Subject: Open generator sets for our pumping stations

Hello,

We run water pumping stations at the end of weak rural lines. We need an open frame diesel generator set that carries a station every day, not only in an outage. We would take 50 sets a year.

A station draws up to 300 kVA at power factor 0.8, 400/230 V, 50 Hz, with 10% more for one hour in twelve. The set starts from a key on 24 V. It must stop itself on low oil pressure, overheating or overspeed.

Each station already has a cooler with its fan and guard, a fuel tank, a silencer and batteries, so leave those out. Our exhaust pipe comes down from the roof to a flange with eight M12 bolts on a 172 mm circle. Load cables rise from a trench: 240 mm² single cores with M10 lugs, through M50 glands. The neutral lands on a bar end 40 mm wide, with 13.5 mm holes 20 and 60 mm from its end. Engine and alternator must meet at SAE J617 housing 0 and SAE J620 flywheel 14, to match our spares.

The plinth is 3.3 m by 1.45 m, and there is 2.25 m of headroom. The crane lifts 4,000 kg, and the set must come in as one dry lift. It is bolted down to a suspended slab over an office, so the shaking has to be kept out of the floor. Pipes overhead can drip and spray: alternator and switchgear need IP23.

The stations are remote. Our fitters must be able to renew one cylinder, piston included, on site, without opening the other cylinders.

We know you as an engine works with its own foundry work, machining and plate shop. Please plan without press tools for sheet panels, and for a few fitters who build one set at a time.

Regards,
Head of Plant, Pumping Stations

---

## What the station asks of the shaft

300 kVA plus 10% is 330 kVA. I rate the set at 350 kVA, 280 kW, so the overload hour lies inside the continuous rating.

- Current: 350,000 / (√3 × 400) = 505 A.
- Shaft power: 280 kW plus an estimated 19 kW of alternator losses, say 300 kW; the station's fan comes on top.
- Torque at 1,500 rpm: 300,000 / 157 = 1,910 N m.

The other load cases are the crane lift, the shaking over the office, and a cylinder change in a remote station.

## Choices that set the layout

| Choice | Taken | Alternative | Why it loses |
|---|---|---|---|
| Speed | 1,500 rpm, four poles | 3,000 rpm, two poles | Half the swept volume still needs a stroke near 120 mm: 12 m/s mean piston speed against 7.6, every day |
| Breathing | Turbocharged, 14 L | Unblown, about 8 bar mean pressure | The overload hour needs about 283 kW, so 28 L. Scaled from an estimated 1,600 kg engine that is 3.2 t; with a 1.1 t alternator it passes the crane's 4 t |
| Heads | One per cylinder | One long head | Lifting it opens all six cylinders |
| Springing | Between machines and skid | Under the skid | The skid would shake with the machines, and each floor bolt would need its own isolator |
| Alternator bearings | One, at the rear | Two | The SAE discs already centre the rotor on the flywheel; a second bearing would fight them |

The engine is an inline six, bore 140, stroke 152: 14.0 L. Mean effective pressure is 300,000 / (0.01404 × 12.5) = 17.1 bar, which is why it has a turbocharger and an aftercooler.

## One stiff machine on eight rubbers

Alternator, adaptor, flywheel housing and engine bolt into one body with its shaft 660 mm above the floor. It stands on eight bonded rubber isolators: four under the alternator, two under the flywheel housing, two under the gear cover. Added up piece by piece, the set comes to about 3,500 kg, of which about 270 kg is skid and mounts. The mean load is then (3,500 − 270) / 8 = 404 kg on isolators rated for 600 kg. The engine end carries more than that mean: work out each load before release, and uprate any isolator it overloads.

The skid has two lipped channels, 250 × 80 × 5, with six anchor holes. Four plates in the channels take shackles, 1,996 mm apart lengthwise. If all 4,000 kg hung midway between them, each rail would see 19.6 kN × 1.996 m / 4 = 9.8 kN m. On a section modulus of about 165 cm³ that is 59 MPa.

## Carrying torque across the SAE joint

Four spring-steel discs of 1.5 mm join hub and flywheel. The weaker joint is at the hub: eight M16 bolts at 265 N m clamp with about 83 kN each. At a friction of 0.15 on an 87 mm radius they hold 8.6 kN m, over four times the running torque. Short-circuit torque and torsional vibration are not in that sum and must be calculated before release.

The discs fix the rotor lengthwise, so the rear bearing must float. Over 1.25 m and 80 K the shaft grows 1.2 mm; the seat leaves 2 mm.

## A cylinder that comes out by itself

Heads are 195 wide on a 197 pitch. A solid iron block of that size, 195 × 325 × 135, would weigh 62 kg; the cored head is lighter, but that could still leave two fitters up to 31 kg each at chest height, above the usual 25 kg. A hoist must lift it, on eye bolts that we supply, in the threads of its rocker box bolts, so the station needs a hook overhead or a gantry astride the set, because the skid stops the legs of a floor crane. Coolant passes between the rocker boxes through short tubes that slide forward out of the way. The rod's big end is 138.6 over its corners, so piston and rod rise together through the 140 liner, if the forging's tolerance keeps within the 1.4 mm left, once the sump or the pan cover is off and the piston's cooling jet is unscrewed from below.

## Getting 505 A out

Copper bars 40 × 10 run at 505 / 400 = 1.3 A/mm², with 30 mm between phases, into a 630 A breaker. Each load lug hangs straight over its gland in the floor of the breaker box, 642 mm above the ground. The gland plate is aluminium, because a steel plate round a single phase would heat.

## Pieces, materials and processes

Fifty sets a year suit patterns, laser cutting and folding. Sand castings get draft, commonly 1.5°; full-mould castings need none.

| Pieces | Material | Process |
|---|---|---|
| Skid, legs, trestle, alternator frame | Mild steel S235 | Laser, fold or roll, weld |
| Terminal and breaker boxes, cabinet, air cleaner | Steel DC01 | Laser, fold, roll or spin |
| Block, heads | Cast iron GJL-300 | Full-mould and sand casting, milling |
| Flywheel housing, adaptor, end bracket, flywheel | Cast iron | Full-mould or sand casting, turning |
| Manifolds, exhaust elbow, gear cover, main caps | Ductile iron | Sand or full-mould casting, milling |
| Sump, pan adaptor, rocker boxes, aftercooler | Aluminium A356 | Sand or full-mould casting, milling |
| Crankshaft | 42CrMo4 | Milled from billet, nitrided, ground |
| Connecting rods | 42CrMo4 | Drop forging, boring |
| Pistons | Aluminium 2618 | Forging, turning |
| Intake / exhaust valves | Stainless steel 420 / nickel alloy 625 | Forging |
| Timing gears | 16MnCr5 | Hobbing, case hardening |
| Magnetic cores | M400-50A sheet | Stacked and pressed; welded or interlocked |
| Bus bars | Copper ETP | Cut, bent, tinned |

Bought complete: turbocharger, injectors, pumps, starter, charging alternator, breaker, controller, filters, bearings, isolators, hoses and seals.

## Building one set at a time

1. Weld and paint the skid; bolt on the isolators.
2. Build the block: liners, pistons with rods, crankshaft, caps, camshaft.
3. Set the heads loosely and bolt on the fuel manifold, which lines up their faces. Then draw down the head bolts.
4. Add rocker boxes, gears, pumps, pan, housing, flywheel, manifolds and turbocharger. Lower the engine onto its mounts.
5. Build the alternator aside and bring it in along the shaft. Bolt bell and discs, then fit the outlet screens.
6. Add boxes, bars, breaker, controls, air cleaner and cables. Run on a load bank, with the belt guard, a works cooler and its guard in place.

## Check against the brief

- **300 kVA and the overload hour:** rated 350 kVA; to be tested on the load bank. For daily running, crankshaft fatigue and bearing life are still to be worked out.
- **Station's fan:** fit not shown. Our pulley has six M8 holes on 104 mm; ask for the fan's bolt circle and power.
- **24 V key start, automatic stops:** controller, senders, speed pickup and fuel valve are fitted; to be tested.
- **Plinth and headroom:** met, 3,000 × 1,300 × 2,015 mm with the control door shut.
- **One lift under 4,000 kg:** met on estimate. A first estimate was 3,100 kg dry, and the pieces add up to about 3,500 kg; weigh the first set.
- **Shaking kept out of the slab:** to be tested, with the load on each isolator, once the natural frequency on the rubbers is calculated.
- **IP23:** slots are 9 and 11 mm wide, under the 12.5 mm limit; spray to be tested.
- **SAE 0 and 14:** met, pilot 647.7 and recess 466.7.
- **Cables and neutral:** met, five M50 holes, M10 lugs on the three phases, bar end 40 with its two holes. The protective conductor lands on an M12 bolt, too big for an M10 lug: ask which it has.
- **Exhaust:** met, flange facing up with eight 14 mm holes on 172. The sprung engine also needs a bellows under the roof pipe; the model has none, so ask if the station does.
- **One cylinder at a time:** met, but slowly and with a hoist. The aftercooler and fuel manifold span all six heads and come off first, with the exhaust manifold on that head, and the turbocharger and outer manifolds (middle two), thermostat housing (front) or air cleaner's brace (rear).
- **No press tools for panels:** met, all are laser-cut, then left flat, folded, rolled or spun.
- **Cost:** not costed.

Weak spots I accept:

- The alternator's remanence is too low to start the regulator, so the battery must flash the field.
- The open control door reaches about 450 mm past the skid's end.
- The coolant transfer tube has no nominal end play, so it must be cut to a minus tolerance.

One I do not accept: as drawn, the front belts have no guard until the cooler is fitted, though a key and a battery will turn them. Before release the set must get its own guard over both belts, fitted at the works, with a front panel that comes off when the station's fan and guard go on. The hot turbocharger, exhaust manifolds and elbow need heat shields too, which the model lacks.

design.py (build123d, millimetres) builds the pieces and their assembly, and ends with product, the parts list, where each made piece names the folder of its shop programs. Its other words: bodies: what moves as one, the first standing still; joins: how the copies of a body hold; joints: a tree, each at 0 in the pose drawn; stops: copies that meet at the end of a range; loops: pins that close a linkage; couples: gears, screws, belts and cables; followers: pushed along until they touch; springs: their two ends; cables: drawn only; order: each copy with the way it comes from, and how far; show: about six seconds of the product at work; yearly: how many are made in a year; spec: the ratings, loads, sizes and flows of such a product; drives: what moves each axis; tools: tool points with their payload. Part 1 of 11:

FILE: design.py
"""Open skid-mounted diesel generator set: 350 kVA, 400 V, 50 Hz at 1,500 rpm."""

import math
from collections import namedtuple
from functools import cache

from build123d import *


# ---------------------------------------------------------------- skid and mounts
SKID_L, SKID_W, SKID_H = 3000, 1300, 250
RAIL_W, RAIL_T, RAIL_LIP, RAIL_R = 80, 5, 30, 5
RAIL_Y = SKID_W / 2 - RAIL_W  # back of the web
ANCHOR_X, ANCHOR_D = (-1350, 0, 1350), 18
RAIL_CAP_T = 6
LIFT_X, LIFT_T, LIFT_HOLE, LIFT_Z = (728, 2724), 12, 32, 155
END_W, END_H = 65, 232
CROSS_W, CROSS_H, CROSS_T = 200, 150, 5
DECK_W, DECK_T = 283, 8
ISOLATOR_D, ISOLATOR_H, ISOLATOR_PITCH, ISOLATOR_BASE = 142, 53, 180, 5
FOOT_X, FOOT_Y = (478, 985), 345  # isolators under the alternator
LEG_X, LEG_Y = 1378, 420  # isolators under the flywheel housing
TRESTLE_X, TRESTLE_Y = 2835, 205  # isolators under the gear cover
MOUNT_Z = SKID_H + ISOLATOR_H
LOW_Z = SKID_H - ISOLATOR_H
LEG_W, LEG_T, LEG_H, LEG_FOOT, GUSSET_T = 124, 12, 412, 108, 8
TRESTLE_W, TRESTLE_H, TRESTLE_T, TRESTLE_TOP, TRESTLE_SPAN = 116, 127, 12, 165, 275
LUG_AXIS = 9.5
AXIS_Z = 660

# ---------------------------------------------------------------- alternator: x from the skid's end, y and z from the shaft
VOLTS, AMPS, HZ, POLES, FIELD_AMPS = 400, 505, 50, 4, 60
EXCITER_AMPS, EXCITER_OHMS = 3, 12.2
BARREL_X, BARREL_R, BARREL_T = (95, 1050), 325, 8
BARREL_IN = BARREL_R - BARREL_T
RING_T, RING_R, RING_BORE = 22, 358, 600
REAR_RING_BORE = 566
RIB_W, RIB_ANGLES = 20, range(0, 360, 60)
FOOT_SPAN, FOOT_FACE, FOOT_T = (441, 1022), 272, 8
FOOT_BOLT_Y, FOOT_GUSSET_X, LIFTING_LUG_X = 225, 215, 690  # the lug stands before the terminal box, 20 from the centre of gravity
BAR_W, BAR_T, BAR_L = 90, 30, 780
SEAT_X, SEAT_Y, SEAT_Z, SEAT_T = (70, 700), 303, 282, 8
RATING_PLATE_X, RATING_PLATE_SPAN = (900, 1040), (122, 145)
INLET_X, INLET_SLOTS, INLET_SLOT_W = (131, 363), 17, 9
INLET_ROWS, INLET_ROW_H = (-6.5, 0, 6.5, 13, 26, 32.5, 39, 45.5), 31  # degrees below the shaft
SCREEN_T = 2
ADAPTOR_X, ADAPTOR_R, ADAPTOR_BORES = (BARREL_X[1] + RING_T, 1290), 364, (250, 308)
OUTLET_X, OUTLET_HALF, OUTLET_SLOTS, OUTLET_PITCH, OUTLET_SLOT_W = (1090, 1288), 270, 10, 16.5, 11
OUTLET_ROWS = ((20, 62), (70, 124), (132, 186), (194, 248))
SAE_PILOT, SAE_CIRCLE, SAE_FLANGE = 647.7, 679.5, 711  # SAE J617 housing 0
SAE_RECESS, SAE_DISC_CIRCLE, SAE_DEPTH = 466.7, 438.15, 25.4  # SAE J620 flywheel 14
DISC_T, DISCS, DISC_BORE, DISC_WASHER_T = 1.5, 4, 100, 6
DISC_X = ADAPTOR_X[1] + SAE_DEPTH - DISCS * DISC_T
CORE_X, CORE_L = 480, 400
STATOR_D, STATOR_BORE, AIR_GAP = 560, 380, 2.5
SLOTS, SLOT_W, SLOT_DEPTH, OVERHANG, LAMINATION = 48, 13, 38, 105, 0.5
POLE_W, POLE_SHOE, POLE_ROOT, POLE_NECK, COIL_BUILD = 124, 196, 96, 150, 31
CAGE_D, CAGE_R, CAGE_ANGLES, CAGE_PLATE_T = 10, 177, (-17, 0, 17), 3  # damper cage
CORE_CORNER, SUPPORT_R, SUPPORT_L = 128, (142, 166), 80  # coil supports between the poles
SHAFT_D, EXCITER_SEAT, CARRIER_SEAT, FAN_SEAT, HUB_SEAT = 120, 85, 92, 114, 110
EXCITER_X, EXCITER_L, EXCITER_D, EXCITER_BORE, EXCITER_POLES, EXCITER_SLOTS = 145, 50, 336, 222, 10, 30
RECTIFIER_X, CARRIER_D, CARRIER_T, DIODE_PLATE_T, DIODE_STUD = 262, 210, 20, 6, 8
FAN_X, FAN_R, FAN_T, FAN_BLADES, FAN_HUB_X, FAN_HUB_R = 1100, 290, 8, 12, (40, 90), 80
HUB_X, HUB_D, HUB_FLANGE = FAN_X + FAN_HUB_X[1], 150, (210, 32)  # the hub keeps the fan against its shoulder
BEARING_X, BEARING_FLOAT, SEAT_FIT = 55, 2, 0.02
Bearing = namedtuple("Bearing", "bore d width")
ROTOR_BEARING, FAN_BEARING, IDLER_BEARING = Bearing(70, 150, 35), Bearing(40, 80, 18), Bearing(25, 52, 15)  # 6314, 6208, 6205
Clip = namedtuple("Clip", "groove width t rim")
SHAFT_CLIPS = {70: Clip(67, 2.65, 2.5, 6.6), 55: Clip(52, 2.15, 2, 5.4), 40: Clip(37.5, 1.85, 1.75, 4.4), 25: Clip(23.9, 1.3, 1.2, 3)}  # DIN 471
BORE_CLIPS = {80: Clip(83.5, 2.65, 2.5, -7), 60: Clip(63, 2.15, 2, -5.4), 52: Clip(55, 2.15, 2, -4.7), 50: Clip(53, 2.15, 2, -4.6)}  # DIN 472
Key = namedtuple("Key", "w h length shaft hub")  # DIN 6885 A, with the depths of both keyways
CORE_KEY, HUB_KEY, SEAT_KEY, PULLEY_KEY = Key(32, 18, 180, 11, 7.4), Key(28, 16, 100, 10, 6.4), Key(14, 9, 36, 5.5, 3.8), Key(6, 6, 18, 3.5, 2.8)
GEAR_KEY, PUMP_GEAR_KEY = Key(10, 8, 25, 5, 3.3), Key(8, 7, 22, 4, 3.3)
BRACKET_X, BRACKET_R, BRACKET_FLANGE, BRACKET_INSIDE, BRACKET_HUB, POST_D, POST_CIRCLE = 45, 322, 18, 67, 100, 26, 316
CAP_X, CAP_R, CAP_RIM, CAP_SEAT = 4, 132, 160, 167
O_RING_X, O_RING_GROOVE = 72, (154.7, 4)  # keeps the floating outer ring from creeping
DRAFT, FORGE_DRAFT = 1.5, 5

# ---------------------------------------------------------------- boxes: z from the floor
SHEET, FOLD = 2, 25
TBOX_X, TBOX_Y, TBOX_TOP, TBOX_SKIRT = (68, 638), 350, 1290, 800
TBOX_FLOOR = AXIS_Z + SEAT_Z
BBOX_X, BBOX_Z, BBOX_DEPTH = (67, 641), (642, 1280), 118
BREAKER_X, BREAKER_Z = 317, 924
BREAKER_W, BREAKER_H, BREAKER_D, POLE_PITCH, PAD_Z, PAD_DEPTH = 210, 276, 103, 70, 118, 40
NOSE_W, NOSE_H = 62, 92
GLAND_T = 4
BUS_W, BUS_T, BUS_Z, STUD_Y = 40, 10, 1140, -60
PHASE_X = [BREAKER_X + k * POLE_PITCH for k in (-1, 0, 1)]
STAR_X = [BREAKER_X + 160 + 40 * k for k in range(3)]
NEUTRAL_X, NEUTRAL_POST_Z, NEUTRAL_END = STAR_X[0], 902, 790
EARTH_BAR_X, EARTH_BAR_T, EARTH_BOLT_Z, EARTH_LINK = 575, 5, (858, NEUTRAL_POST_Z), (30, 4)
LOAD_PALM_T, LOAD_LUG_D, LOAD_LUG_L = 7, 29, 92  # DIN 46235, 240 mm2
PALM_T, PALM_AXIS, RING_LUG_T, RING_LUG_AXIS, EARTH_WIRE_D = 5, 12.5, 1, 4.2, 6
CONICAL = {10: (23, 10.5, 2.5), 12: (29, 13, 3)}  # DIN 6796 washers, drawn flat
CT_Y, CT_TOP = -230, 52.5
BOARD_T, BOARD_Y, BOARD_BRACKET_T = 20, (-120, 0), 6
AVR_Y, AVR_Z, AVR_W, AVR_H = 195, 1155, 210, 190
STANDOFF_L, STANDOFF_D, REGULATOR_SIZE = 16, 7.1, (130, 100, 1.6)
REGULATOR_TERMINALS = {name: (10 * k - 45, -41) for k, name in enumerate(("B-", "B+", "U", "V", "W", "N", "F+", "F-"))}
SUPPLY_VOLTS, SUPPLY_AT, SUPPLY_FOOT_T, SUPPLY_TOP, SUPPLY_YOKE = 100, (-220, 1120), 2.5, 78, 50  # the regulator's transformer
HOOD_X, HOOD_FOOT, HOOD_Y, HOOD_H = (48, 410), 92, 297, 330
HOOD_ANGLE_T = 4
LID_Z = TBOX_TOP + SHEET
CABINET_X, CABINET_Z = (90, 416), (1322, 1594)
CABINET_Y = HOOD_Y - SHEET
DOOR_X, DOOR_SWING = 104, 102
DOOR_LIP, DOOR_EYE, FLOOR_EYE = 20, (DOOR_X + 14, 80), (150, 30)  # a check wire joins the two eyes
BACK_W, BACK_H, BACK_T = 570, 256, 4
WAY, DUCT_Z, DUCT_W, DUCT_D, DUCT_HALF = 9, 78, 30, 40, 184.5  # pitch of terminals and duct slots
FUSE_Y, RELAY_Y, STRIP_Y = [WAY * k for k in (-16, -14, -12, -10)], [WAY * k for k in (-6, -2)], [WAY * k for k in range(2, 18)]
FUSE_SIZE, RELAY_SIZE, STRIP_SIZE, WIRE_X = (17.5, 80, 60), (27, 76, 66), (len(STRIP_Y) * WAY, 48, 42), -22
CONTROLLER_AT, STOP_AT, KEY_AT, BUTTON_AT, LAMP_AT, LOCK_AT = (125, 1470), (-165, 1378), (-85, 1457), (-85, 1415), (-145, 1458), (-250, 1458)
DEVICE_HOLE = 22.3  # IEC 60947-5-1 22 mm hole

# ---------------------------------------------------------------- engine: x from the block's rear face, y and z from the crank
ENGINE_X = 1490
BORE, STROKE, ROD_L, PITCH = 140, 152, 305, 197
THROW = STROKE / 2
CYL_X = [130 + PITCH * k for k in range(5, -1, -1)]  # cylinder 1 is at the front
MAIN_X = [CYL_X[0] + PITCH / 2 - PITCH * k for k in range(7)]
MIDDLE_X = MAIN_X[3]
FIRING = (1, 5, 3, 6, 2, 4)
PHASES = [-120 * FIRING.index(n) % 720 for n in range(1, 7)]  # crank degrees after firing top centre
BLOCK_L, DECK_Z, PAN_Z, PAN_Y = 1240, 495, -110, 215
NEAR_Y, FAR_Y, WALL, BULKHEAD = -170, 188, 10, 22
PAD_H, WAIST_Y, PAN_RAIL, CASE_FLANGE = 4, -148, 26, 25  # machined pads stand so far out of the cast walls
LOWER_DECK, TAPPET_DECK, LINER_LEAD, UPPER_BORE = (222, 256), 286, 2, 162  # the upper bore clears the liner's O-rings
MAIN_GALLERY, PUMP_GALLERY, ROCKER_GALLERY = (-125, 190), (-135, 234), (104, 230)  # oil ways along the block
SUCTION_PORT, DELIVERY_PORT, SUCTION_AT, SUCTION_D, SUCTION_Z = (-196, -52), (-190, 32), (1190, -156), 38, -200
COOLER_PORTS, FILTER_PORTS = [(MAIN_X[2], 240), (MAIN_X[4], 275)], [(MAIN_X[4], 275), (MAIN_X[5], 240)]  # oil in and out
COOLER_SOCKET, SUCTION_SOCKET, SUCTION_FLANGE_T, STAY_T = (24, 8), 16, 6, 4
SUCTION_GLAND = (42.2, 3.6)  # an O-ring round the tube, shut in by its flange
JOINT_T, DOWEL_D, DOWEL_L = 1, 10, 24  # flat gaskets and dowels
MAIN_D, MAIN_BORE, MAIN_W, CAP_Y, CAP_H = 114, 120, 48, 105, 85
PIN_D, PIN_BORE, PIN_W, JOURNAL_W, ROD_CAP_H = 79, 84, 61, 54, 42
NOSE_D, FLANGE_D, FLANGE_X, TANG_W = 80, 150, -60, 6
CRANK_GEAR_SEAT, CAM_GEAR_SEAT, PUMP_GEAR_SEAT, STUB_D, STUB_SPIGOT = 84, 50, 25, 50, 5
CRANK_FILLET, OIL_WAY, BIG_END_CHAMFER = 5, 8, 2  # the chamfer clears the fillet
MAIN_SHELL_W, ROD_SHELL_W = (width - 2 * CRANK_FILLET - 1 for width in (JOURNAL_W, PIN_W))
WRIST_D, WRIST_L, CROWN, SKIRT = 50, 116, 112.5, 55
RING_Z, PISTON_RING_T = (92, 80, 68), 3
PISTON_PLAY = ((-SKIRT, 0.3), (0, 0.3), (60, 0.5), (CROWN, 1.1))  # on the diameter, cold, at each height; at full load the skirt grows 0.25 more than the liner and the crown 0.6
LINER_D, LINER_L, LINER_FLANGE, LINER_PROUD = 160, 290, (172, 10), 0.15  # the flange stands over the deck and crushes the fire ring
LINER_SEALS, LINER_GROOVE = (-266, -256), (155.6, 3.6)  # two O-rings under the water jacket
PRESS, SHRINK, RUN = 0.04, 0.1, 0.08  # on a diameter: interference pressed cold and put on hot, and running play
GASKET_T = 2
HEAD_Z, HEAD_H, HEAD_W, HEAD_Y = DECK_Z + GASKET_T, 135, 195, (-150, 175)
ROCKER_BOX_H, COVER_H, COVER_W, COVER_Y = 93, 68, 192, (-125, 175)
COVER_Z = HEAD_H + ROCKER_BOX_H
PORT_Z, INTAKE_PORT_X = 66, 66
PORT_H, FIRE_DECK, TOP_DECK, FUEL_X, FUEL_Z = 44, 16, 22, -70, (103, 125)  # fuel supply and return
ROCKER_FEED_X, ROCKER_FEED_Y, BOX_LUG_H = -80, 118, 55
CORED_WATER_WAYS, DRILLED_WATER_WAYS, WATER_WAY = [(-30, -108), (30, -108)], [(-42, 90), (42, 90)], 12  # through the deck to each head
FUEL_BAR_X, FUEL_BAR, FUEL_PORT_D, FUEL_GLAND = (40, 1090), (20, 40), 5, (10, 1.4)  # an O-ring round each port
VALVE_AT, VALVE_D, STEM_D, VALVE_L = 32, 46, 10, 195
STEM_PLAY, COLLET_GROOVE, GUIDE_D, GUIDE_L = 0.06, (VALVE_L - 10, VALVE_L - 7), 16, 70
SEAT_RING_D, SEAT_RING_H = 50, 8  # under each exhaust valve
SPRING_D, BRIDGE_H = 38, 16
Coil = namedtuple("Coil", "wire turns free fitted")
Gear = namedtuple("Gear", "lift tappet_d roller_w pushrod_d coil")
VALVE_GEAR = Gear(8, 28, 14, 16, Coil(4.5, 5, 60, 48))  # valve lift 11; each spring 270 to 510 N, 300 to 570 MPa
INJECTOR_GEAR = Gear(10, 30, 18, 20, Coil(5, 5.5, 66, 57))  # stroke 13.8; spring 290 to 730 N; 10 kN in the pushrod at 1,000 bar
PLUNGER_D, INJECTOR_FLANGE_Z, NOZZLE_WASHER = 9, (HEAD_H + 1.5, HEAD_H + 14), (20, 1.5)
ROCKER_Y, ROCKER_Z, ROCKER_SHAFT_D, ROCKER_PAD = 75, 205, 28, 10
ADJUSTER_D, ADJUSTER_TOP, ADJUSTER_BOSS = 14, 39, (9, 27)  # heights over the ball's centre
BALL_R, BALL_DROP, CUP_R, CUP_DEPTH = 6, 4.5, 6.3, 5  # the ball is level with the rocker's shaft at half lift, so it strays under 0.2
TIP_Z = VALVE_L + BRIDGE_H
WATER_Y, WATER_Z, WATER_D, WATER_BORE, WATER_BOSS = -160, 185, 55, 45, 54  # water rail, from the head's face
WATER_SPOT, WATER_LEAD, WATER_FLOAT, OUTLET_SPOT, CORE_PLUG_H = 65, 1.5, 0.3, 3, 10
CAM_BASE, CAM_JOURNAL, ROLLER_R, TAPPET_L = 28, 80, 12, 70
VALVE_NOSE, VALVE_LOBE_SPAN, CAM_RAMP = 19, 140, 2.2  # ramps of 2.2 mm a radian take up the lash and seat the valves at 0.24 m/s
INJECTOR_NOSE, INJECTOR_DWELL = 15, 85  # the straight flank pumps 330 mm3 from 18 degrees before top centre to 14 after
LOBES = {"exhaust": (-VALVE_AT, 240), "injector": (0, 160), "intake": (VALVE_AT, 480)}  # place, and crank angle in the middle of full lift
MODULE, BACKLASH, GEAR_X, GEAR_W = 4, 0.2, 1246, 30
CRANK_TEETH, CAM_TEETH, IDLER_TEETH, PUMP_TEETH, FUEL_TEETH, RING_TEETH, PINION_TEETH = 36, 72, 46, 20, 36, 142, 12


def meshing(centre, teeth, z, side):
    """Centre, at height z, of a gear that meshes with the one at centre; teeth is the sum of both."""
    return centre[0] + side * math.sqrt((MODULE * teeth / 2) ** 2 - (z - centre[1]) ** 2), z


CAM = meshing((0, 0), CRANK_TEETH + CAM_TEETH, 172.5, 1)
IDLER = meshing((0, 0), CRANK_TEETH + IDLER_TEETH, 67.5, -1)
WATER_PUMP = meshing(IDLER, IDLER_TEETH + PUMP_TEETH, 145, -1)
OIL_PUMP = meshing(IDLER, IDLER_TEETH + PUMP_TEETH, -10, -1)
FUEL_PUMP = meshing(CAM, CAM_TEETH + FUEL_TEETH, 10, 1)
STARTER = meshing((0, 0), RING_TEETH + PINION_TEETH + 1, 93, -1)
PUMP_FACE, COVER_FACE = 1170, 1292
GEAR_CASE = [(-318, PAN_Z + 20, 30), (-318, 222, 30), (-215, 228, 40), (-40, 290, 60), (50, 345, 60), (225, 345, 60), (305, 235, 60), (368, 60, 40), (368, PAN_Z + 20, 30)]
HOUSING_X, HOUSING_WALL, HOUSING_TOP, PAD_Y = ADAPTOR_X[1] - ENGINE_X, 16, 380, 360
RING_GEAR_X, RING_GEAR_BORE, RING_GEAR_SHRINK, PINION_THROW = (-90, -62), 530, 0.5, 26
SUMP_Z, SUMP_FLOOR, SUMP_X, SUMP_FLANGE_X = -245, -364, (16, 620), (1, 644)
COOLER_X, COOLER_Z, COOLER_Y, COOLER_PIPE = (295, 886), (200, 440), -275, (-262, 300)
SIDE_COVER_X, SIDE_COVER_T, PAN_COVER_T, TAPPET_COVER_T, DATA_PLATE_T = (100, 280), 8, 6, 4, 1
HAND_HOLE_X, HAND_HOLE_Z, HAND_HOLE = (505, 1000), -158, (200, 86)
MANIFOLD_Y, MANIFOLD_D, MANIFOLD_JOINT, MANIFOLD_BOSS = -225, 68, 200, 62
MANIFOLD_Z = HEAD_Z + PORT_Z
TURBO, TURBO_FOOT = (-340, 760), (560, 760, 642)
COMPRESSOR_X, TURBO_OIL_X, TURBINE_X, TURBINE_END, BOOST_OUTLET = 478, 556, 640, 706, (462, -200)
ELBOW_D, ELBOW_R, EXHAUST_FLANGE = 128, 130, 205
V_RIM, V_TIP, V_ANGLE, V_PILOT = 146, 4, 20, (122, 3)  # V-band flanges of turbine and elbow
THERMOSTAT_X, THERMOSTAT_Y = (1130, 1290), -190
BYPASS_D, BYPASS_SOCKET, BYPASS_X, BYPASS_Y, BYPASS_Z = 52, 52.2, 960, -330, 775
INLET_PIPE_X, INLET_FACE, WATER_FILTER = 850, 917, (738, -290)
CROSSOVER_D, CROSSOVER_BORE, CROSSOVER_END, AIR_INLET_Z, AIR_FLANGE_T = 76, 70, (420, 268), 838, 10
AFTERCOOLER_X, AFTERCOOLER_Y, AFTERCOOLER_TOP = (35, 1210), (190, 345), 785
PULLEY_X, BELT_T, BELT_RIBS, RIB_PITCH, RIB_LAND, RIB_H, GROOVE_H = (1368, 1438), 3, 16, 3.56, 0.6, 2.4, 3.3  # ISO 9982 section PK
PULLEY_W = PULLEY_X[1] - PULLEY_X[0]
SPINDLE_X, SPINDLE_SEAT = PULLEY_X[0] - 8, 52
SUPPORT_T, ARM_T, LEVER_X, EYE_X, TENSION_POST = 22, 36, (1326, 1352), (1310, 1322), (-66, 560)
SUPPORT_BOSS, ARM_BOSS, EYE_BOSS, SPOT_FACE = 92, 56, 26, 25
SHACKLE_D, SHACKLE_AT = 22, (1315, 622)  # the engine's front lifting eye, in the fan support's rib
ARM_PIVOT, ARM_SWING, LINK_SLOT = (-105, 242), (-8, 18), (-22, 30)  # settings of the two belts
FAN_HUB, BELT_IDLER, IDLER_LEVER, CHARGER = (0, 515), (-120, 178), (-226, 385), (-372, 427)
CRANK_PULLEY_R, FAN_PULLEY_R, BELT_IDLER_R, PUMP_PULLEY_R, CHARGER_PULLEY_R = 95, 145, 82, 62, 40
V_BELT_X, V_BELT_W, V_BELT_H = 1310, 13, 8
CHARGER_X, CHARGER_R, CHARGER_PIVOT, CHARGER_EAR, LINK_T = (1082, 1250), 76, (-282, 472), (-442, 362), 8
DAMPER_X, DAMPER_R, DAMPER_RUBBER_R, PULLEY_PILOT = (1300, 1345), 165, (122, 127), 24
CRANK_PULLEY_HUB, FAN_PULLEY_HUB, BELT_IDLER_HUB, PULLEY_SEAT = 70, 62, 38, (DAMPER_X[1] + 25, 43)

# ---------------------------------------------------------------- air intake: x from the skid's end, z from the floor
CLEANER_X, CLEANER_Y, CLEANER_Z, CLEANER_R, CLEANER_T = 1143, (-205, 230), 1596, 208, 1.5
CLEANER_SKIRT, END_DISH, LID_DISH = 45, 12, 22
NECK_Y, NECK_D, NECK_TOP = 40, 204, 300
RAIN_CAP_D, RAIN_CAP_Z = 424, 322
PLATE_X, PLATE_T, PLATE_FOOT_T, SADDLE_T = 1390, 6, 8, 4
BRACE_W, BRACE_T, BRACE_FOOT = 60, 6, (140, 80)  # from the plate to the rear head
YOKE_Y, YOKE_T, TIE_ROD_D, TIE_ROD_L = CLEANER_Y[0], 6, 10, 480
PIPE_D, PIPE_WALL, PIPE_X, PIPE_KNEE, PIPE_DROP = 138, 2, 1275, 1655, 45
BYPASS_FILTER = (1457, -320)

ALTERNATOR = Pos(0, 0, AXIS_Z)
ENGINE = Pos(ENGINE_X, 0, AXIS_Z)
HEADS = [ENGINE * Pos(x, 0, HEAD_Z) for x in CYL_X]
CLEANER = Pos(CLEANER_X, 0, CLEANER_Z)
FLOOR = Pos(0, 0, 0)
ALONG_X = Rot(0, 90, 0)  # lays a piece's z axis along +x
HALF_TURN = Rot(0, 0, 180)
PX, NX, PY, NY, PZ, NZ = (1, 0, 0), (-1, 0, 0), (0, 1, 0), (0, -1, 0), (0, 0, 1), (0, 0, -1)
BOTH = (-1, 1)


# ================================================================ sketches and features
# An outline is drawn across an axis: across X in (y, z), across Y in (x, z), across Z in (x, y).
ACROSS = {"X": (Plane.YZ, Vector(PX)), "Y": (Plane.XZ, Vector(PY)), "Z": (Plane.XY, Vector(PZ))}
CUT = Mode.SUBTRACT


def polar(r, angle, centre=(0, 0)):
    return centre[0] + r * math.cos(math.radians(angle)), centre[1] + r * math.sin(math.radians(angle))


def bearing_of(a, b):
    return math.degrees(math.atan2(b[1] - a[1], b[0] - a[0]))


def circle_of(d, count, start=0, centre=(0, 0)):
    return [polar(d / 2, start + 360 * k / count, centre) for k in range(count)]


def spaced(first, last, count):
    return [first + (last - first) * k / (count - 1) for k in range(count)]


def grid(us, vs):
    return [(u, v) for u in us for v in vs]


def rounded_edges(points, radii, closed):
    """Lines through the points, with an arc at each corner that has a radius."""
    corners = []
    for k, (p, r) in enumerate(zip(points, radii)):
        if not r:
            corners.append((p, None, p))
            continue
        a, b = (points[k - 1] - p).normalized(), (points[(k + 1) % len(points)] - p).normalized()
        half = math.acos(a.dot(b)) / 2
        corners.append((p + a * (r / math.tan(half)), p + (a + b).normalized() * (r / math.sin(half) - r), p + b * (r / math.tan(half))))
    edges = []
    for k, (start, middle, end) in enumerate(corners):
        if middle is not None:
            edges.append(Edge.make_three_point_arc(start, middle, end))
        after = corners[(k + 1) % len(corners)][0]
        if (closed or k + 1 < len(corners)) and (after - end).length > 1e-6:
            edges.append(Edge.make_line(end, after))
    return edges


def outline(*corners):
    """A closed outline through (u, v) or (u, v, corner radius)."""
    return Face(Wire(rounded_edges([Vector(*c[:2]) for c in corners], [c[2] if len(c) > 2 else 0 for c in corners], True)))


def symmetric(*half):
    """An outline from its right half."""
    return outline(*half, *[(-c[0], *c[1:]) for c in reversed(half) if c[0]])


def rect(u0, u1, v0, v1, r=0):
    return outline((u0, v0, r), (u1, v0, r), (u1, v1, r), (u0, v1, r))


def centred(w, h, at=(0, 0), r=0):
    return rect(at[0] - w / 2, at[0] + w / 2, at[1] - h / 2, at[1] + h / 2, r)


def disc(d, at=(0, 0), bore=0):
    plane = Plane((*at, 0))
    return Face(Wire.make_circle(d / 2, plane), [Wire.make_circle(bore / 2, plane)] if bore else [])


def discs(d, places):
    return [disc(d, at) for at in places]


def hexagon(flats, at=(0, 0)):
    return outline(*circle_of(flats / math.cos(math.pi / 6), 6, 0, at))


def around(face, count, start=0):
    return [face.rotate(Axis.Z, start + 360 * k / count) for k in range(count)]


def wrap(*wheels):
    """The outline round wheels (centre, radius), taken anticlockwise; a negative radius is passed on its other side."""
    spans = []
    for (a, ra), (b, rb) in zip(wheels, wheels[1:] + wheels[:1]):
        spans.append(bearing_of(a, b) - math.degrees(math.acos(round((ra - rb) / math.dist(a, b), 12))))
    edges = []
    for k, (centre, r) in enumerate(wheels):
        sweep_angle = (spans[k] - spans[k - 1]) % 360 - 360 * (r < 0)
        edges.append(Edge.make_three_point_arc(*[polar(r, spans[k - 1] + sweep_angle * f, centre) for f in (0, 0.5, 1)]))
        to, r_to = wheels[(k + 1) % len(wheels)]
        ends = polar(r, spans[k], centre), polar(r_to, spans[k], to)
        if math.dist(*ends) > 1e-6:
            edges.append(Edge.make_line(*ends))
    return Face(Wire(edges))


def sector(r0, r1, a0, a1):
    arcs = [[polar(r, a) for a in spaced(a0, a1, 3)] for r in (r0, r1)]
    return Face(Wire([*(Edge.make_three_point_arc(*arc) for arc in arcs), *(Edge.make_line(arcs[0][k], arcs[1][k]) for k in (0, 2))]))


def folded(t, r, *corners):
    """Section of a sheet t thick, which lies to the left of the line through the corners, bent with inside radius r (or a corner's own)."""
    points = [Vector(*c[:2]) for c in corners]
    ways = [(b - a).normalized() for a, b in zip(points, points[1:])]
    lefts = [Vector(-w.Y, w.X) for w in ways]
    face, back = [], []
    for k, p in enumerate(points):
        a, b = lefts[max(k - 1, 0)], lefts[min(k, len(lefts) - 1)]
        q, turn = p + (a + b) * (t / (1 + a.dot(b))), a.cross(b).Z
        inside = corners[k][2] if len(corners[k]) > 2 else r
        radii = (0, 0) if abs(turn) < 1e-9 else (inside + t, inside) if turn > 0 else (inside, inside + t)
        face.append((p.X, p.Y, radii[0]))
        back.append((q.X, q.Y, radii[1]))
    return outline(*face, *reversed(back))


def gear_outline(teeth, phase=0, shift=0):
    """Involute spur gear, 20 degrees, with the middle of a tooth at the angle phase."""
    pressure, pitch = math.radians(20), MODULE * teeth / 2
    base, tip, root = pitch * math.cos(pressure), pitch + MODULE * (1 + shift), pitch - MODULE * (1.25 - shift)
    thick = MODULE * (math.pi / 2 + 2 * shift * math.tan(pressure)) - BACKLASH
    rise = MODULE * min(0.5, 0.25 + 5 / teeth)  # of the fillet that the hob leaves
    fillet_top = root + rise
    rolls = spaced(math.sqrt(max(fillet_top / base, 1) ** 2 - 1), math.sqrt((tip / base) ** 2 - 1), 5)
    flank = [(base * math.hypot(1, t), math.degrees(thick / 2 / pitch + math.tan(pressure) - pressure - t + math.atan(t))) for t in rolls]
    foot, land, step, edges = flank[0][1], flank[-1][1], 360 / teeth, []
    spread = math.degrees(0.85 * rise / root)
    for k in range(teeth):
        a = phase + k * step
        for side in BOTH:
            edges.append(Edge.make_spline([Vector(polar(r, a + side * h)) for r, h in flank]))
            edges.append(Edge.make_three_point_arc(*[polar(root + up * rise, a + side * (foot + out * spread)) for up, out in ((1, 0), (0.3, 0.3), (0, 1))]))
            if fillet_top < base:
                edges.append(Edge.make_line(polar(fillet_top, a + side * foot), polar(base, a + side * foot)))
        edges.append(Edge.make_three_point_arc(*[polar(tip, a + h) for h in (-land, 0, land)]))
        edges.append(Edge.make_three_point_arc(*[polar(root, a + h) for h in (foot + spread, step / 2, step - foot - spread)]))
    return Face(Wire(edges))


def mesh_phase(centre, teeth, phase, other_centre, other_teeth):
    """The angle of a tooth of the other gear, so that both mesh."""
    line = bearing_of(centre, other_centre)
    return line + 180 + (180 - (phase - line) * teeth) / other_teeth


def pad(axis, start, end, *faces, mode=Mode.ADD):
    """Extrudes outlines along an axis, from start to end."""
    plane, way = ACROSS[axis]
    extrude([face.moved(Location(way * start) * plane.location) for face in faces], amount=end - start, dir=way, mode=mode)


def pocket(axis, start, end, *faces):
    pad(axis, start, end, *faces, mode=CUT)


def turned(axis, *profile, at=(0, 0), mode=Mode.ADD):
    """Revolves a profile of (place along the axis, radius[, corner radius]) about a line through at."""
    plane, way = ACROSS[axis]
    origin = plane.from_local_coords(at)
    section = outline(*profile).moved(Plane(origin, x_dir=way, z_dir=way.cross(plane.x_dir)).location)
    revolve(section, Axis(origin, way), mode=mode)


def stepped(axis, start, *steps, at=(0, 0), bore=0, mode=Mode.ADD):
    """A shaft or bore of (diameter, end) steps."""
    profile = [(start, bore / 2)]
    for d, end in steps:
        profile += [(profile[-1][0], d / 2), (end, d / 2)]
    turned(axis, *profile, (steps[-1][1], bore / 2), at=at, mode=mode)


def shaft(axis, start, *steps, lead=1, bore=0):
    """A shaft of (diameter, end) steps, with a lead-in on both ends and on each shoulder."""
    radii, places = [bore / 2, *(d / 2 for d, _ in steps), bore / 2], [start, *(end for _, end in steps)]
    profile = []
    for place, before, after in zip(places, radii, radii[1:]):
        edge = min(lead, abs(after - before) / 2)
        profile += [(place, before), (place, after - edge), (place + 2 * edge, after)] if after > before else [(place - 2 * edge, before), (place, before - edge), (place, after)]
    turned(axis, *profile)


def seat(axis, mouth, end, d, lead=1, at=(0, 0), through=False):
    """A bore with a lead-in at its mouth, or at both ends."""
    r, inward = d / 2, math.copysign(lead, end - mouth)
    far = [(end - inward, r), (end, r + lead)] if through else [(end, r)]
    turned(axis, (mouth, 0), (mouth, r + lead), (mouth + inward, r), *far, (end, 0), at=at, mode=CUT)


def drafted(axis, parting, end, *faces, angle=DRAFT, mode=Mode.ADD):
    """Extrudes outlines from the parting of a casting, narrowing toward end."""
    plane, way = ACROSS[axis]
    pull = way * math.copysign(1, end - parting)
    prisms = [Solid.extrude(face.moved(Location(way * parting) * plane.location), way * (end - parting)) for face in faces]
    add([prism.draft([f for f in prism.faces() if abs(f.normal_at().dot(way)) < 0.5], Plane(way * parting, z_dir=pull), angle) for prism in prisms], mode=mode)


def parted(width, *faces, angle=DRAFT):
    """Extrudes outlines to both sides of a parting at x = 0."""
    for s in BOTH:
        drafted("X", 0, s * width / 2, *faces, angle=angle)


def passage(d, start, end):
    """A drilling between two points."""
    way = Vector(end) - Vector(start)
    add(Solid.make_cylinder(d / 2, way.length, Plane(start, z_dir=way)), mode=CUT)


def blend(part, axis, level, r):
    """Fillets the inside corners that lie at a level along an axis."""
    way, solid = ACROSS[axis][1], part.part.solid()
    level_faces = [f for f in solid.faces().filter_by(GeomType.PLANE) if abs(f.normal_at().dot(way)) > 0.999 and abs(f.center().dot(way) - level) < 1e-3]
    corners = [edge for f in level_faces for edge in f.edges() if any(solid.is_inside(edge @ 0.5 + f.normal_at() * 0.2 + f.normal_at().cross(edge % 0.5) * (s * 0.3)) for s in BOTH)]
    fillet(corners, r)


def blend_corners(r, where=lambda edge: True, hollow=False):
    """Fillets the sharp inside corners of a casting or forging, or the edges of the hollow that leaves them."""
    body, sides = solid(), {}
    for side in body.faces():
        for edge in side.edges():
            sides.setdefault(edge, []).append(side.normal_at(edge @ 0.5))
    creases = [(edge, *normals) for edge, normals in sides.items() if len(normals) == 2 and where(edge)]
    fillet([edge for edge, a, b in creases if a.dot(b) < 0.9 and body.is_inside(edge @ 0.5 + (a - b).normalized() * 0.2) != hollow], r)


def keyseat(key, x, d):
    """The closed keyway in the top of a shaft along x."""
    pocket("Z", d / 2 - key.shaft, d, wrap(*[((x + s * (key.length - key.w) / 2, 0), key.w / 2) for s in BOTH]))


def keyway(key, start, end, d):
    """The keyway through the top of a bore along x."""
    pocket("X", start, end, rect(-key.w / 2, key.w / 2, 0, d / 2 + key.hub))


def pipe(d, bend, *points, bore=0, mode=Mode.ADD):
    """Sweeps a round section along straight runs joined by bends."""
    points = [Vector(p) for p in points]
    path = Wire(rounded_edges(points, [0, *[bend] * (len(points) - 2), 0], False))
    way = (points[1] - points[0]).normalized()
    section = disc(d, bore=bore).moved(Plane(points[0], x_dir=way.cross(Vector(3, 5, 7)), z_dir=way).location)
    sweep(section, path, mode=mode)


def cushion(xs, ys, zs, r, mode=Mode.ADD):
    """A block with all its edges rounded."""
    block = Solid.make_box(xs[1] - xs[0], ys[1] - ys[0], zs[1] - zs[0], Plane((xs[0], ys[0], zs[0])))
    add(block.fillet(r, block.edges()), mode=mode)


def rounded(axis, start, end, r, *faces, mode=Mode.ADD):
    """Extrudes outlines and rounds the edges of both ends."""
    plane, way = ACROSS[axis]
    prisms = [Solid.extrude(face.moved(Location(way * start) * plane.location), way * (end - start)) for face in faces]
    add([prism.fillet(r, [edge for edge in prism.edges() if abs((edge % 0.5).dot(way)) < 0.5]) for prism in prisms], mode=mode)


def cast_pad(axis, parting, ends, *faces, **words):
    """Extrudes outlines from the parting to both ends, with draft."""
    for end in ends:
        drafted(axis, parting, end, *faces, **words)


def inset(face, by):
    return Face(face.outer_wire().offset_2d(-by))


def slot(a, b, width):
    return wrap((a, width / 2), (b, width / 2))


Drilling = namedtuple("Drilling", "d start end thread", defaults=(0,))
FINE, PORT_DEPTH = {10: 1, 14: 1.5, 16: 1.5, 24: 1.5, 30: 2, 42: 2}, 18  # pitches of plugs and fittings


def heading(way):
    return (Vector(way.end) - Vector(way.start)).normalized()


def drillings(*ways):
    """Oil, fuel and water ways, which end in the drill's point, with the thread of a plug or fitting at the mouth."""
    tools = []
    for way in ways:
        r, mouth, depth = way.d / 2, way.thread / 2, math.dist(way.start, way.end)
        port = [(mouth, -r), (mouth, PORT_DEPTH), (r, PORT_DEPTH)] if mouth else [(r, -r)]
        section = outline((0, -r), *port, (r, depth), (0, depth + 0.6 * r)).moved(Plane.XZ.location)
        tools.append(Solid.revolve(section, 360, Axis.Z).moved(aimed(way.start, heading(way))))
    add(tools, mode=CUT)


def round_end(part, axis, end, r):
    """Rounds the edges of the first (0) or last (-1) face along an axis."""
    fillet(part.faces().sort_by(Axis((0, 0, 0), ACROSS[axis][1]))[end].outer_wire().edges(), r)


def on(axis, level, places):
    """Points of a sketch across an axis, at that level."""
    plane, way = ACROSS[axis]
    return [plane.from_local_coords(at) + way * level for at in places]


def aimed(at, way):
    """A place with its z axis along way."""
    return Plane(at, z_dir=way).location


# ================================================================ bolted joints
# Each joint stands once: its bolts, and the clearance and tapped holes of the pieces that it joins, all come from here.
# Bolts are class 8.8; those of heads, caps, flywheel and discs are 10.9, drawn up to 110 N m (M12), 170 (M14), 265 (M16) and 520 (M20).
# All that go into a tapped hole are set with thread-locker, which also seals those that reach the oil; nuts have a nylon insert or a conical washer.
# The four in the turbine's foot are of heat-resisting steel, and are set with anti-seize paste.
Bolting = namedtuple("Bolting", "kind d length grip heads nuts")
HEX_HEAD = {5: (8, 3.5), 6: (10, 4), 8: (13, 5.3), 10: (16, 6.4), 12: (18, 7.5), 16: (24, 10), 20: (30, 12.5)}  # ISO 4017
NUT_H = {6: 5.2, 8: 6.8, 10: 8.4, 12: 10.8}  # ISO 4032
BOLT_FLANGE = {12: (26.6, 1.8, 16, 11.5)}  # DIN 6921: flange, its edge, flats and height
STUD_FLANGE = (7.5, 1)  # ISO 13918
PAN_HEAD = {4: (8, 3.1), 6: (12, 4.6)}  # ISO 7045
CLINCH_HOLE = 8.7
CLEARANCE = {4: 4.5, 5: 5.5, 6: 6.6, 8: 9, 10: 11, 12: 13.5, 14: 15, 16: 17.5, 20: 22}
BOLTS = {}


def bolting(name, d, length, grip, way, points, frames=(FLOOR,), kind="Bolt", nuts=None):
    """Bolts Md x length with their heads on points and their tips toward way, through a grip, in each frame."""
    heads = [frame * aimed(p, -Vector(way)) for frame in frames for p in points]
    BOLTS[name] = Bolting(kind, d, length, grip, heads, nuts)


def drill(part, frame, clear=(), tap=(), clinch=()):
    """Cuts the holes of the named joints in a piece that stands at frame."""
    box, back, tools = part.part.bounding_box(optimal=False), frame.inverse(), []
    for name in (*clear, *tap, *clinch):
        b = BOLTS[name]
        d, start, end = (b.d, b.grip - 0.5, b.length + b.d / 2) if name in tap else (CLINCH_HOLE if name in clinch else CLEARANCE[b.d], -0.5, b.grip + 0.5)
        for head in b.heads:
            tool = Solid.make_cylinder(d / 2, end - start, Plane(back * head * Pos(0, 0, -end)))
            room = tool.bounding_box(optimal=False)
            if all(lo < top and bottom < hi for lo, hi, bottom, top in zip(room.min, room.max, box.min, box.max)):
                tools.append(tool)
    add(tools, mode=CUT)


SPOT = {8: 21, 10: 25, 12: 28}  # room for a socket


def spot_face(frame, name, height=4, count=None):
    """Cuts the seats for the heads of a joint's bolts."""
    b = BOLTS[name]
    add([Solid.make_cylinder(SPOT[b.d] / 2, height, Plane(frame.inverse() * head)) for head in b.heads[:count]], mode=CUT)


def middle(span):
    return (span[0] + span[1]) / 2


def both_sides(x, z=0):
    """The near side's frame, and the far side's, turned half round."""
    return [Pos(x, 0, z), Pos(x, 0, z) * HALF_TURN]


def on_door(at):
    return Plane((DOOR_X, *at), x_dir=NY, z_dir=NX).location


ALTERNATOR_MOUNTS = [Pos(x, s * FOOT_Y, SKID_H) for x in FOOT_X for s in BOTH]
ENGINE_MOUNTS = [Pos(LEG_X, s * LEG_Y, LOW_Z) for s in BOTH] + [Pos(TRESTLE_X, s * TRESTLE_Y, SKID_H) for s in BOTH]
MOUNTS = ALTERNATOR_MOUNTS + ENGINE_MOUNTS
LEGS = [frame * Pos(0, -PAD_Y, 0) for frame in both_sides(LEG_X, SKID_H)]
TRESTLE = Pos(TRESTLE_X, 0, MOUNT_Z)
SHELF_Z, SHELF_T, LEG_BOLT_Z = 322, 5, (282, 394)  # from the leg's foot
SWITCH = LEGS[0] * Pos(17, -58, SHELF_Z)
ISOLATOR_BOLTS = on("Z", ISOLATOR_BASE, [(0, s * ISOLATOR_PITCH / 2) for s in BOTH])
bolting("isolator base", 12, 30, ISOLATOR_BASE + CROSS_T, NZ, ISOLATOR_BOLTS, MOUNTS[:-2], nuts="Nylon nut")
bolting("deck isolator", 12, 30, ISOLATOR_BASE + DECK_T, NZ, ISOLATOR_BOLTS, MOUNTS[-2:], nuts="Nylon nut")
bolting("alternator mount", 16, 50, BAR_T, NZ, [(0, 0, ISOLATOR_H + BAR_T)], ALTERNATOR_MOUNTS)
bolting("foot bar", 16, 35, FOOT_T, NZ, on("Z", MOUNT_Z + BAR_T + FOOT_T, grid(FOOT_X, (-FOOT_BOLT_Y, FOOT_BOLT_Y))))
bolting("engine mount", 16, 35, LEG_T, NZ, [(0, 0, ISOLATOR_H + LEG_T)], ENGINE_MOUNTS)
bolting("leg top", 16, 35, LEG_T, PY, on("Y", -LEG_T, grid((-45, 45), LEG_BOLT_Z[1:])), LEGS)
bolting("leg far", 16, 35, LEG_T, PY, on("Y", -LEG_T, grid((-20, 40), LEG_BOLT_Z[:1])), LEGS[1:])
bolting("leg near", 16, 40, LEG_T + SHELF_T, PY, on("Y", -LEG_T - SHELF_T, grid((-20, 40), LEG_BOLT_Z[:1])), LEGS[:1])
bolting("battery switch", 6, 16, SHELF_T, PZ, on("Z", -SHELF_T, grid((-42, 42), (-15,))), [SWITCH])
bolting("trestle", 12, 50, 34, NZ, on("Z", TRESTLE_H + 22, grid((20,), (-120, 120))), [TRESTLE], nuts="Nylon nut")

INLET_SCREENS = both_sides(middle(INLET_X), AXIS_Z)
OUTLET_SCREENS = [Pos(middle(OUTLET_X), 0, AXIS_Z) * Rot(turn, 0, 0) for turn in (0, 180)]
RECTIFIER = ALTERNATOR * Pos(RECTIFIER_X, 0, 0)
CORE = ALTERNATOR * Pos(CORE_X, 0, 0)
COIL_SUPPORTS = [CORE * Pos(CORE_L / 2, 0, 0) * Rot(45 + 90 * k, 0, 0) for k in range(POLES)]
EXCITER_POSTS, HUB_BOLTS, CAP_BOLTS, DIODE_PLATE_BOLTS = circle_of(POST_CIRCLE, 5, 18), circle_of(174, 8, 22.5), circle_of(300, 4, 45), [polar(85, a) for a in (20, 160, 200, 340)]
EARTH_AT = (734, 411)
bolting("adaptor", 12, 35, 18, PX, on("X", BARREL_X[1] + 4, circle_of(686, 12, 15)), [ALTERNATOR])
bolting("bell", 12, 35, 16, PX, on("X", ADAPTOR_X[1] - 16, circle_of(SAE_CIRCLE, 16, 11.25)), [ALTERNATOR])
bolting("end bracket", 12, 35, BRACKET_FLANGE, PX, on("X", BARREL_X[0] - BRACKET_FLANGE, circle_of(604, 6, 0)), [ALTERNATOR])
bolting("bearing cap", 6, 16, SHEET, PX, on("X", BRACKET_X - SHEET, CAP_BOLTS), [ALTERNATOR])
bolting("exciter", 8, 65, EXCITER_L, NX, on("X", EXCITER_X + EXCITER_L, EXCITER_POSTS), [ALTERNATOR])
bolting("disc hub", 16, 40, DISCS * DISC_T + DISC_WASHER_T, NX, on("X", DISC_X + DISCS * DISC_T + DISC_WASHER_T, HUB_BOLTS), [ALTERNATOR])
bolting("disc rim", 12, 30, DISCS * DISC_T, PX, on("X", DISC_X, circle_of(SAE_DISC_CIRCLE, 8, 22.5)), [ALTERNATOR])
bolting("diode plate", 6, 20, DIODE_PLATE_T + RING_LUG_T, PX, on("X", -RING_LUG_T, DIODE_PLATE_BOLTS), [RECTIFIER])
bolting("coil support", 8, 55, SUPPORT_R[1] - CORE_CORNER, NZ, [(0, 0, SUPPORT_R[1])], COIL_SUPPORTS)
bolting("inlet screen", 6, 10, SCREEN_T, PY, on("Y", -BARREL_R - SCREEN_T, grid((-100, 100), (0,))), [f * Rot(a, 0, 0) for f in INLET_SCREENS for a in (-14, 53)], "Screw")
bolting("outlet screen", 6, 10, SCREEN_T, PY, on("Y", -ADAPTOR_R - SCREEN_T, grid((-60, 0, 60), (0,))), OUTLET_SCREENS, "Screw")
bolting("earth foot", 10, 25, 3 + FOOT_T, NY, on("Y", FOOT_T - FOOT_FACE, [EARTH_AT]), nuts="Nylon nut")
bolting("earth skid", 10, 25, 3 + CROSS_T, NZ, [(FOOT_X[0] + 20, -480, SKID_H + 3)], nuts="Nylon nut")

TBOX_SIDES = both_sides(middle(TBOX_X))
BREAKER = Pos(BREAKER_X, -TBOX_Y - SHEET, BREAKER_Z)
PHASE_BARS = [Pos(x, -TBOX_Y - SHEET - PAD_DEPTH, BREAKER_Z + PAD_Z) for x in PHASE_X]
LOAD_LUGS = [Pos(x, -TBOX_Y - SHEET - PAD_DEPTH, BREAKER_Z - PAD_Z) for x in PHASE_X]
REGULATOR = Plane((TBOX_X[0] - SHEET + STANDOFF_L, AVR_Y, AVR_Z), x_dir=PY, z_dir=PX).location
REGULATOR_HOLES = grid((-57.5, 57.5), (-42.5, 42.5))
DIN_RAIL = Pos(CABINET_X[1], 0, middle(CABINET_Z))
LAP = 2 * SHEET
bolting("box seat", 8, 12, SHEET, NZ, on("Z", TBOX_FLOOR + SHEET, grid((-220, 0, 220), (-328,))), TBOX_SIDES)
bolting("lid", 6, 12, LAP, NZ, on("Z", LID_Z, grid((-240, -105, 105, 240), (-TBOX_Y + 14,))), TBOX_SIDES, nuts="Clinch nut")
bolting("breaker box", 6, 12, LAP, PY, on("Y", -TBOX_Y - SHEET, grid((130, 576), (990, 1230))), nuts="Clinch nut")
bolting("breaker cover", 6, 10, LAP, PX, on("X", BBOX_X[0], grid((-TBOX_Y - BBOX_DEPTH + 16,), (705, 965, 1225))), kind="Screw", nuts="Clinch nut")
bolting("breaker cover front", 6, 10, LAP, NX, on("X", BBOX_X[1], grid((-TBOX_Y - BBOX_DEPTH + 16,), (705, 965, 1225))), kind="Screw", nuts="Clinch nut")
bolting("breaker", 6, 30, 20 + SHEET, PY, on("Y", -20, grid((-POLE_PITCH / 2, POLE_PITCH / 2), (-80, 80))), [BREAKER], "Screw", "Clinch nut")
bolting("gland plate", 6, 10, GLAND_T + SHEET, PY, on("Y", -TBOX_Y - SHEET - GLAND_T, grid((130, 576), (BBOX_Z[0] + 22,))), kind="Screw", nuts="Clinch nut")
for name, grip, pads in (("breaker pads", BUS_T + CONICAL[10][2], PHASE_BARS), ("load lugs", LOAD_PALM_T + CONICAL[10][2], LOAD_LUGS)):
    bolting(name, 10, 25, grip, PY, [(0, -grip, 0)], pads, "Washer bolt")
TERMINAL_GRIP = BOARD_T + BUS_T + PALM_T + CONICAL[12][2]
bolting("terminals", 12, 55, TERMINAL_GRIP, PZ, on("Z", BUS_Z - BOARD_T, grid(PHASE_X + STAR_X[1:], (STUD_Y,))), kind="Flange bolt", nuts="Washer nut")
bolting("neutral terminal", 12, 65, TERMINAL_GRIP + BUS_T, PZ, [(NEUTRAL_X, STUD_Y, BUS_Z - BOARD_T)], kind="Flange bolt", nuts="Washer nut")
NEUTRAL_POST = aimed((NEUTRAL_X, -TBOX_Y - SHEET, NEUTRAL_POST_Z), NY)
bolting("post foot", 8, 12, SHEET, PZ, [(0, 0, -SHEET)], [NEUTRAL_POST])
bolting("post head", 8, 25, EARTH_LINK[1] + BUS_T, NZ, [(0, 0, PAD_DEPTH + BUS_T + EARTH_LINK[1])], [NEUTRAL_POST])
EARTH_BAR, EARTH_GRIP = Pos(EARTH_BAR_X, -TBOX_Y - SHEET, 0), SHEET + EARTH_BAR_T + CONICAL[12][2]
for name, grip, z in zip(("earth bar", "earth link"), (EARTH_GRIP, EARTH_GRIP + EARTH_LINK[1]), EARTH_BOLT_Z):
    bolting(name, 12, 35, grip, PY, [(0, SHEET - grip, z)], [EARTH_BAR], "Washer bolt")

# Earth lugs inside the terminal box and on the alternator's frame, and studs inside the door and the cabinet; x is the way of the wire
BOND_LUGS = [Plane(at, x_dir=lead, z_dir=way).location for at, lead, way in (((TBOX_X[1] - SHEET, -140, 1235), NY, NX), ((520, SEAT_T - SEAT_Y, 890), PZ, PY))]
bolting("box bond", 10, 20, SHEET + 3, PZ, [(0, 0, -SHEET)], BOND_LUGS[:1], nuts="Nylon nut")
bolting("frame bond", 10, 25, 3 + CONICAL[10][2], NZ, [(0, 0, 3 + CONICAL[10][2])], BOND_LUGS[1:], "Washer bolt")
EARTH_STUDS = [Plane(at, x_dir=lead, z_dir=way).location for at, lead, way in (((DOOR_X + SHEET, 255, 1362), NY, PX), ((250, 60, CABINET_Z[0] + SHEET), PY, PZ))]
bolting("earth studs", 6, 12, RING_LUG_T, PZ, [(0, 0, STUD_FLANGE[1])], EARTH_STUDS, "Weld stud", "Nylon nut")
SUPPLY = Plane((TBOX_X[0] + SHEET, *SUPPLY_AT), x_dir=PY, z_dir=PX).location
SUPPLY_STUDS = grid((-70, 70), (-SUPPLY_YOKE, SUPPLY_YOKE))
bolting("supply studs", 6, 12, SUPPLY_FOOT_T - STUD_FLANGE[1], PZ, on("Z", STUD_FLANGE[1], SUPPLY_STUDS), [SUPPLY], "Weld stud", "Nylon nut")
bolting("terminal board", 6, 30, BOARD_T, NZ, on("Z", BUS_Z, grid((-258, 258), (-100, -20))), TBOX_SIDES[:1])
bolting("regulator cover", 6, 12, LAP, PX, on("X", TBOX_X[0] - SHEET, grid((AVR_Y - 93, AVR_Y + 93), (AVR_Z - 83, AVR_Z + 83))), nuts="Clinch nut")
bolting("regulator", 4, 8, REGULATOR_SIZE[2], NZ, on("Z", REGULATOR_SIZE[2], REGULATOR_HOLES), [REGULATOR], "Screw")
HOOD_SIDES = both_sides(middle((HOOD_FOOT, HOOD_X[1])))
bolting("cabinet", 6, 10, LAP, PY, on("Y", -HOOD_Y, grid((-151, 151), (1340, 1571))), HOOD_SIDES, "Screw", "Clinch nut")
bolting("hood", 6, 10, SHEET, PY, on("Y", -HOOD_Y, grid((-107, 107), (LID_Z + 13,))), HOOD_SIDES, "Screw")
bolting("rail", 4, 6, 1, PX, on("X", -1, grid((-150, 150), (0,))), [DIN_RAIL], "Screw")
DUCTS = [DIN_RAIL * Pos(0, 0, s * DUCT_Z) for s in BOTH]
bolting("ducts", 4, 6, SHEET, PX, on("X", -SHEET, grid((-170, 170), (0,))), DUCTS, "Screw")
bolting("back plate", 6, 10, BACK_T + SHEET, NX, on("X", BACK_T, grid((-220, 220), (10 - BACK_H / 2, BACK_H / 2 - 10))), [DIN_RAIL], "Screw", "Clinch nut")
bolting("controller", 4, 10, SHEET, PZ, on("Z", -SHEET, grid((-116, 116), (-50, 50))), [on_door(CONTROLLER_AT)], "Screw")
bolting("lock tongue", 4, 8, 0, PZ, [(0, 0, -15)], [on_door(LOCK_AT)], "Screw")


def crankpin(phase):
    return THROW * math.sin(math.radians(phase)), THROW * math.cos(math.radians(phase))


def wrist_z(phase):
    y, z = crankpin(phase)
    return z + math.sqrt(ROD_L**2 - y**2)


MAINS = [ENGINE * Pos(x, 0, 0) for x in MAIN_X]
RODS = [ENGINE * Pos(x, *crankpin(p)) * Rot(math.degrees(math.asin(crankpin(p)[0] / ROD_L)), 0, 0) for x, p in zip(CYL_X, PHASES)]
PISTONS = [ENGINE * Pos(x, 0, wrist_z(p)) for x, p in zip(CYL_X, PHASES)]
HEAD_BOLTS, BOX_BOLTS, COVER_BOLTS = grid((-70, 70), (-80, 80)), grid((-74, 74), (-108, 152)), [(0, -112), (0, 162)]
PORT_BOLTS = grid((-42, 42), (-49, 49))
PAN_BOLTS = grid((40, 240, 440, 715, 935, 1155), (-PAN_Y + 12, PAN_Y - 12))
CROSS_SEAM_Y, BRIDGE_BOLT_X = (-104, 0, 104), (630, 660)  # bolts across the ends of sump and cover
SUMP_BOLTS = grid(spaced(90, 590, 6), (-PAN_Y + 9, PAN_Y - 9)) + grid((13,), spaced(-156, 156, 4)) + grid(BRIDGE_BOLT_X[:1], CROSS_SEAM_Y)
PAN_COVER_BOLTS = grid(spaced(BRIDGE_BOLT_X[1], 1210, 6), (-PAN_Y + 9, PAN_Y - 9)) + grid((BRIDGE_BOLT_X[1], BLOCK_L - 13), CROSS_SEAM_Y)
GEAR_CASE_BOLTS = [(-301, -72), (-303, 68), (-294, 207), (-190, 218), (-40, 274), (60, 330), (215, 330), (326, 135), (352, -72), (140, -85), (-140, -85)]
GEAR_CASE_DOWELS, HOUSING_DOWELS = [(-75, 266), (240, -79)], [(-135, -10), (135, -10)]
HOUSING_FOOT_BOLTS = grid((-55, 55), (-145,))  # into the pan adaptor
COOLER_BOLTS = grid(spaced(COOLER_X[0] + 16, COOLER_X[1] - 16, 6), (COOLER_Z[0] + 14, COOLER_Z[1] - 14))
SIDE_COVER_BOLTS = grid((SIDE_COVER_X[0] + 14, SIDE_COVER_X[1] - 14), (COOLER_Z[0] + 40, COOLER_Z[1] - 14))
HAND_HOLES = [ENGINE * Pos(x, -PAN_Y, HAND_HOLE_Z) for x in HAND_HOLE_X]
TAPPET_WINDOWS = grid(MAIN_X[1::2], (385,))
TAPPET_COVERS, TAPPET_COVER_BOLTS = [ENGINE * Pos(x, FAR_Y, z) for x, z in TAPPET_WINDOWS], grid((-160, 160), (-62, 62))
FAN_SUPPORT_BOLTS = grid((-62, 62), (385, 465))
FILTER_X, FILTER_Z = (CYL_X[4], CYL_X[2]), 215  # oil and fuel
FILTER_HEADS = [ENGINE * Pos(x, FAR_Y, FILTER_Z) for x in FILTER_X]
SUCTION_BOLTS, STAY_BOLT = [polar(34, a, SUCTION_AT) for a in (85, 208)], (MAIN_X[4], -118)
AFTERCOOLER_BOLT, AFTERCOOLER_TIE, FUEL_BAR_BOLT = (INTAKE_PORT_X, 16), (-20, 78), (FUEL_X + 14, middle(FUEL_Z))
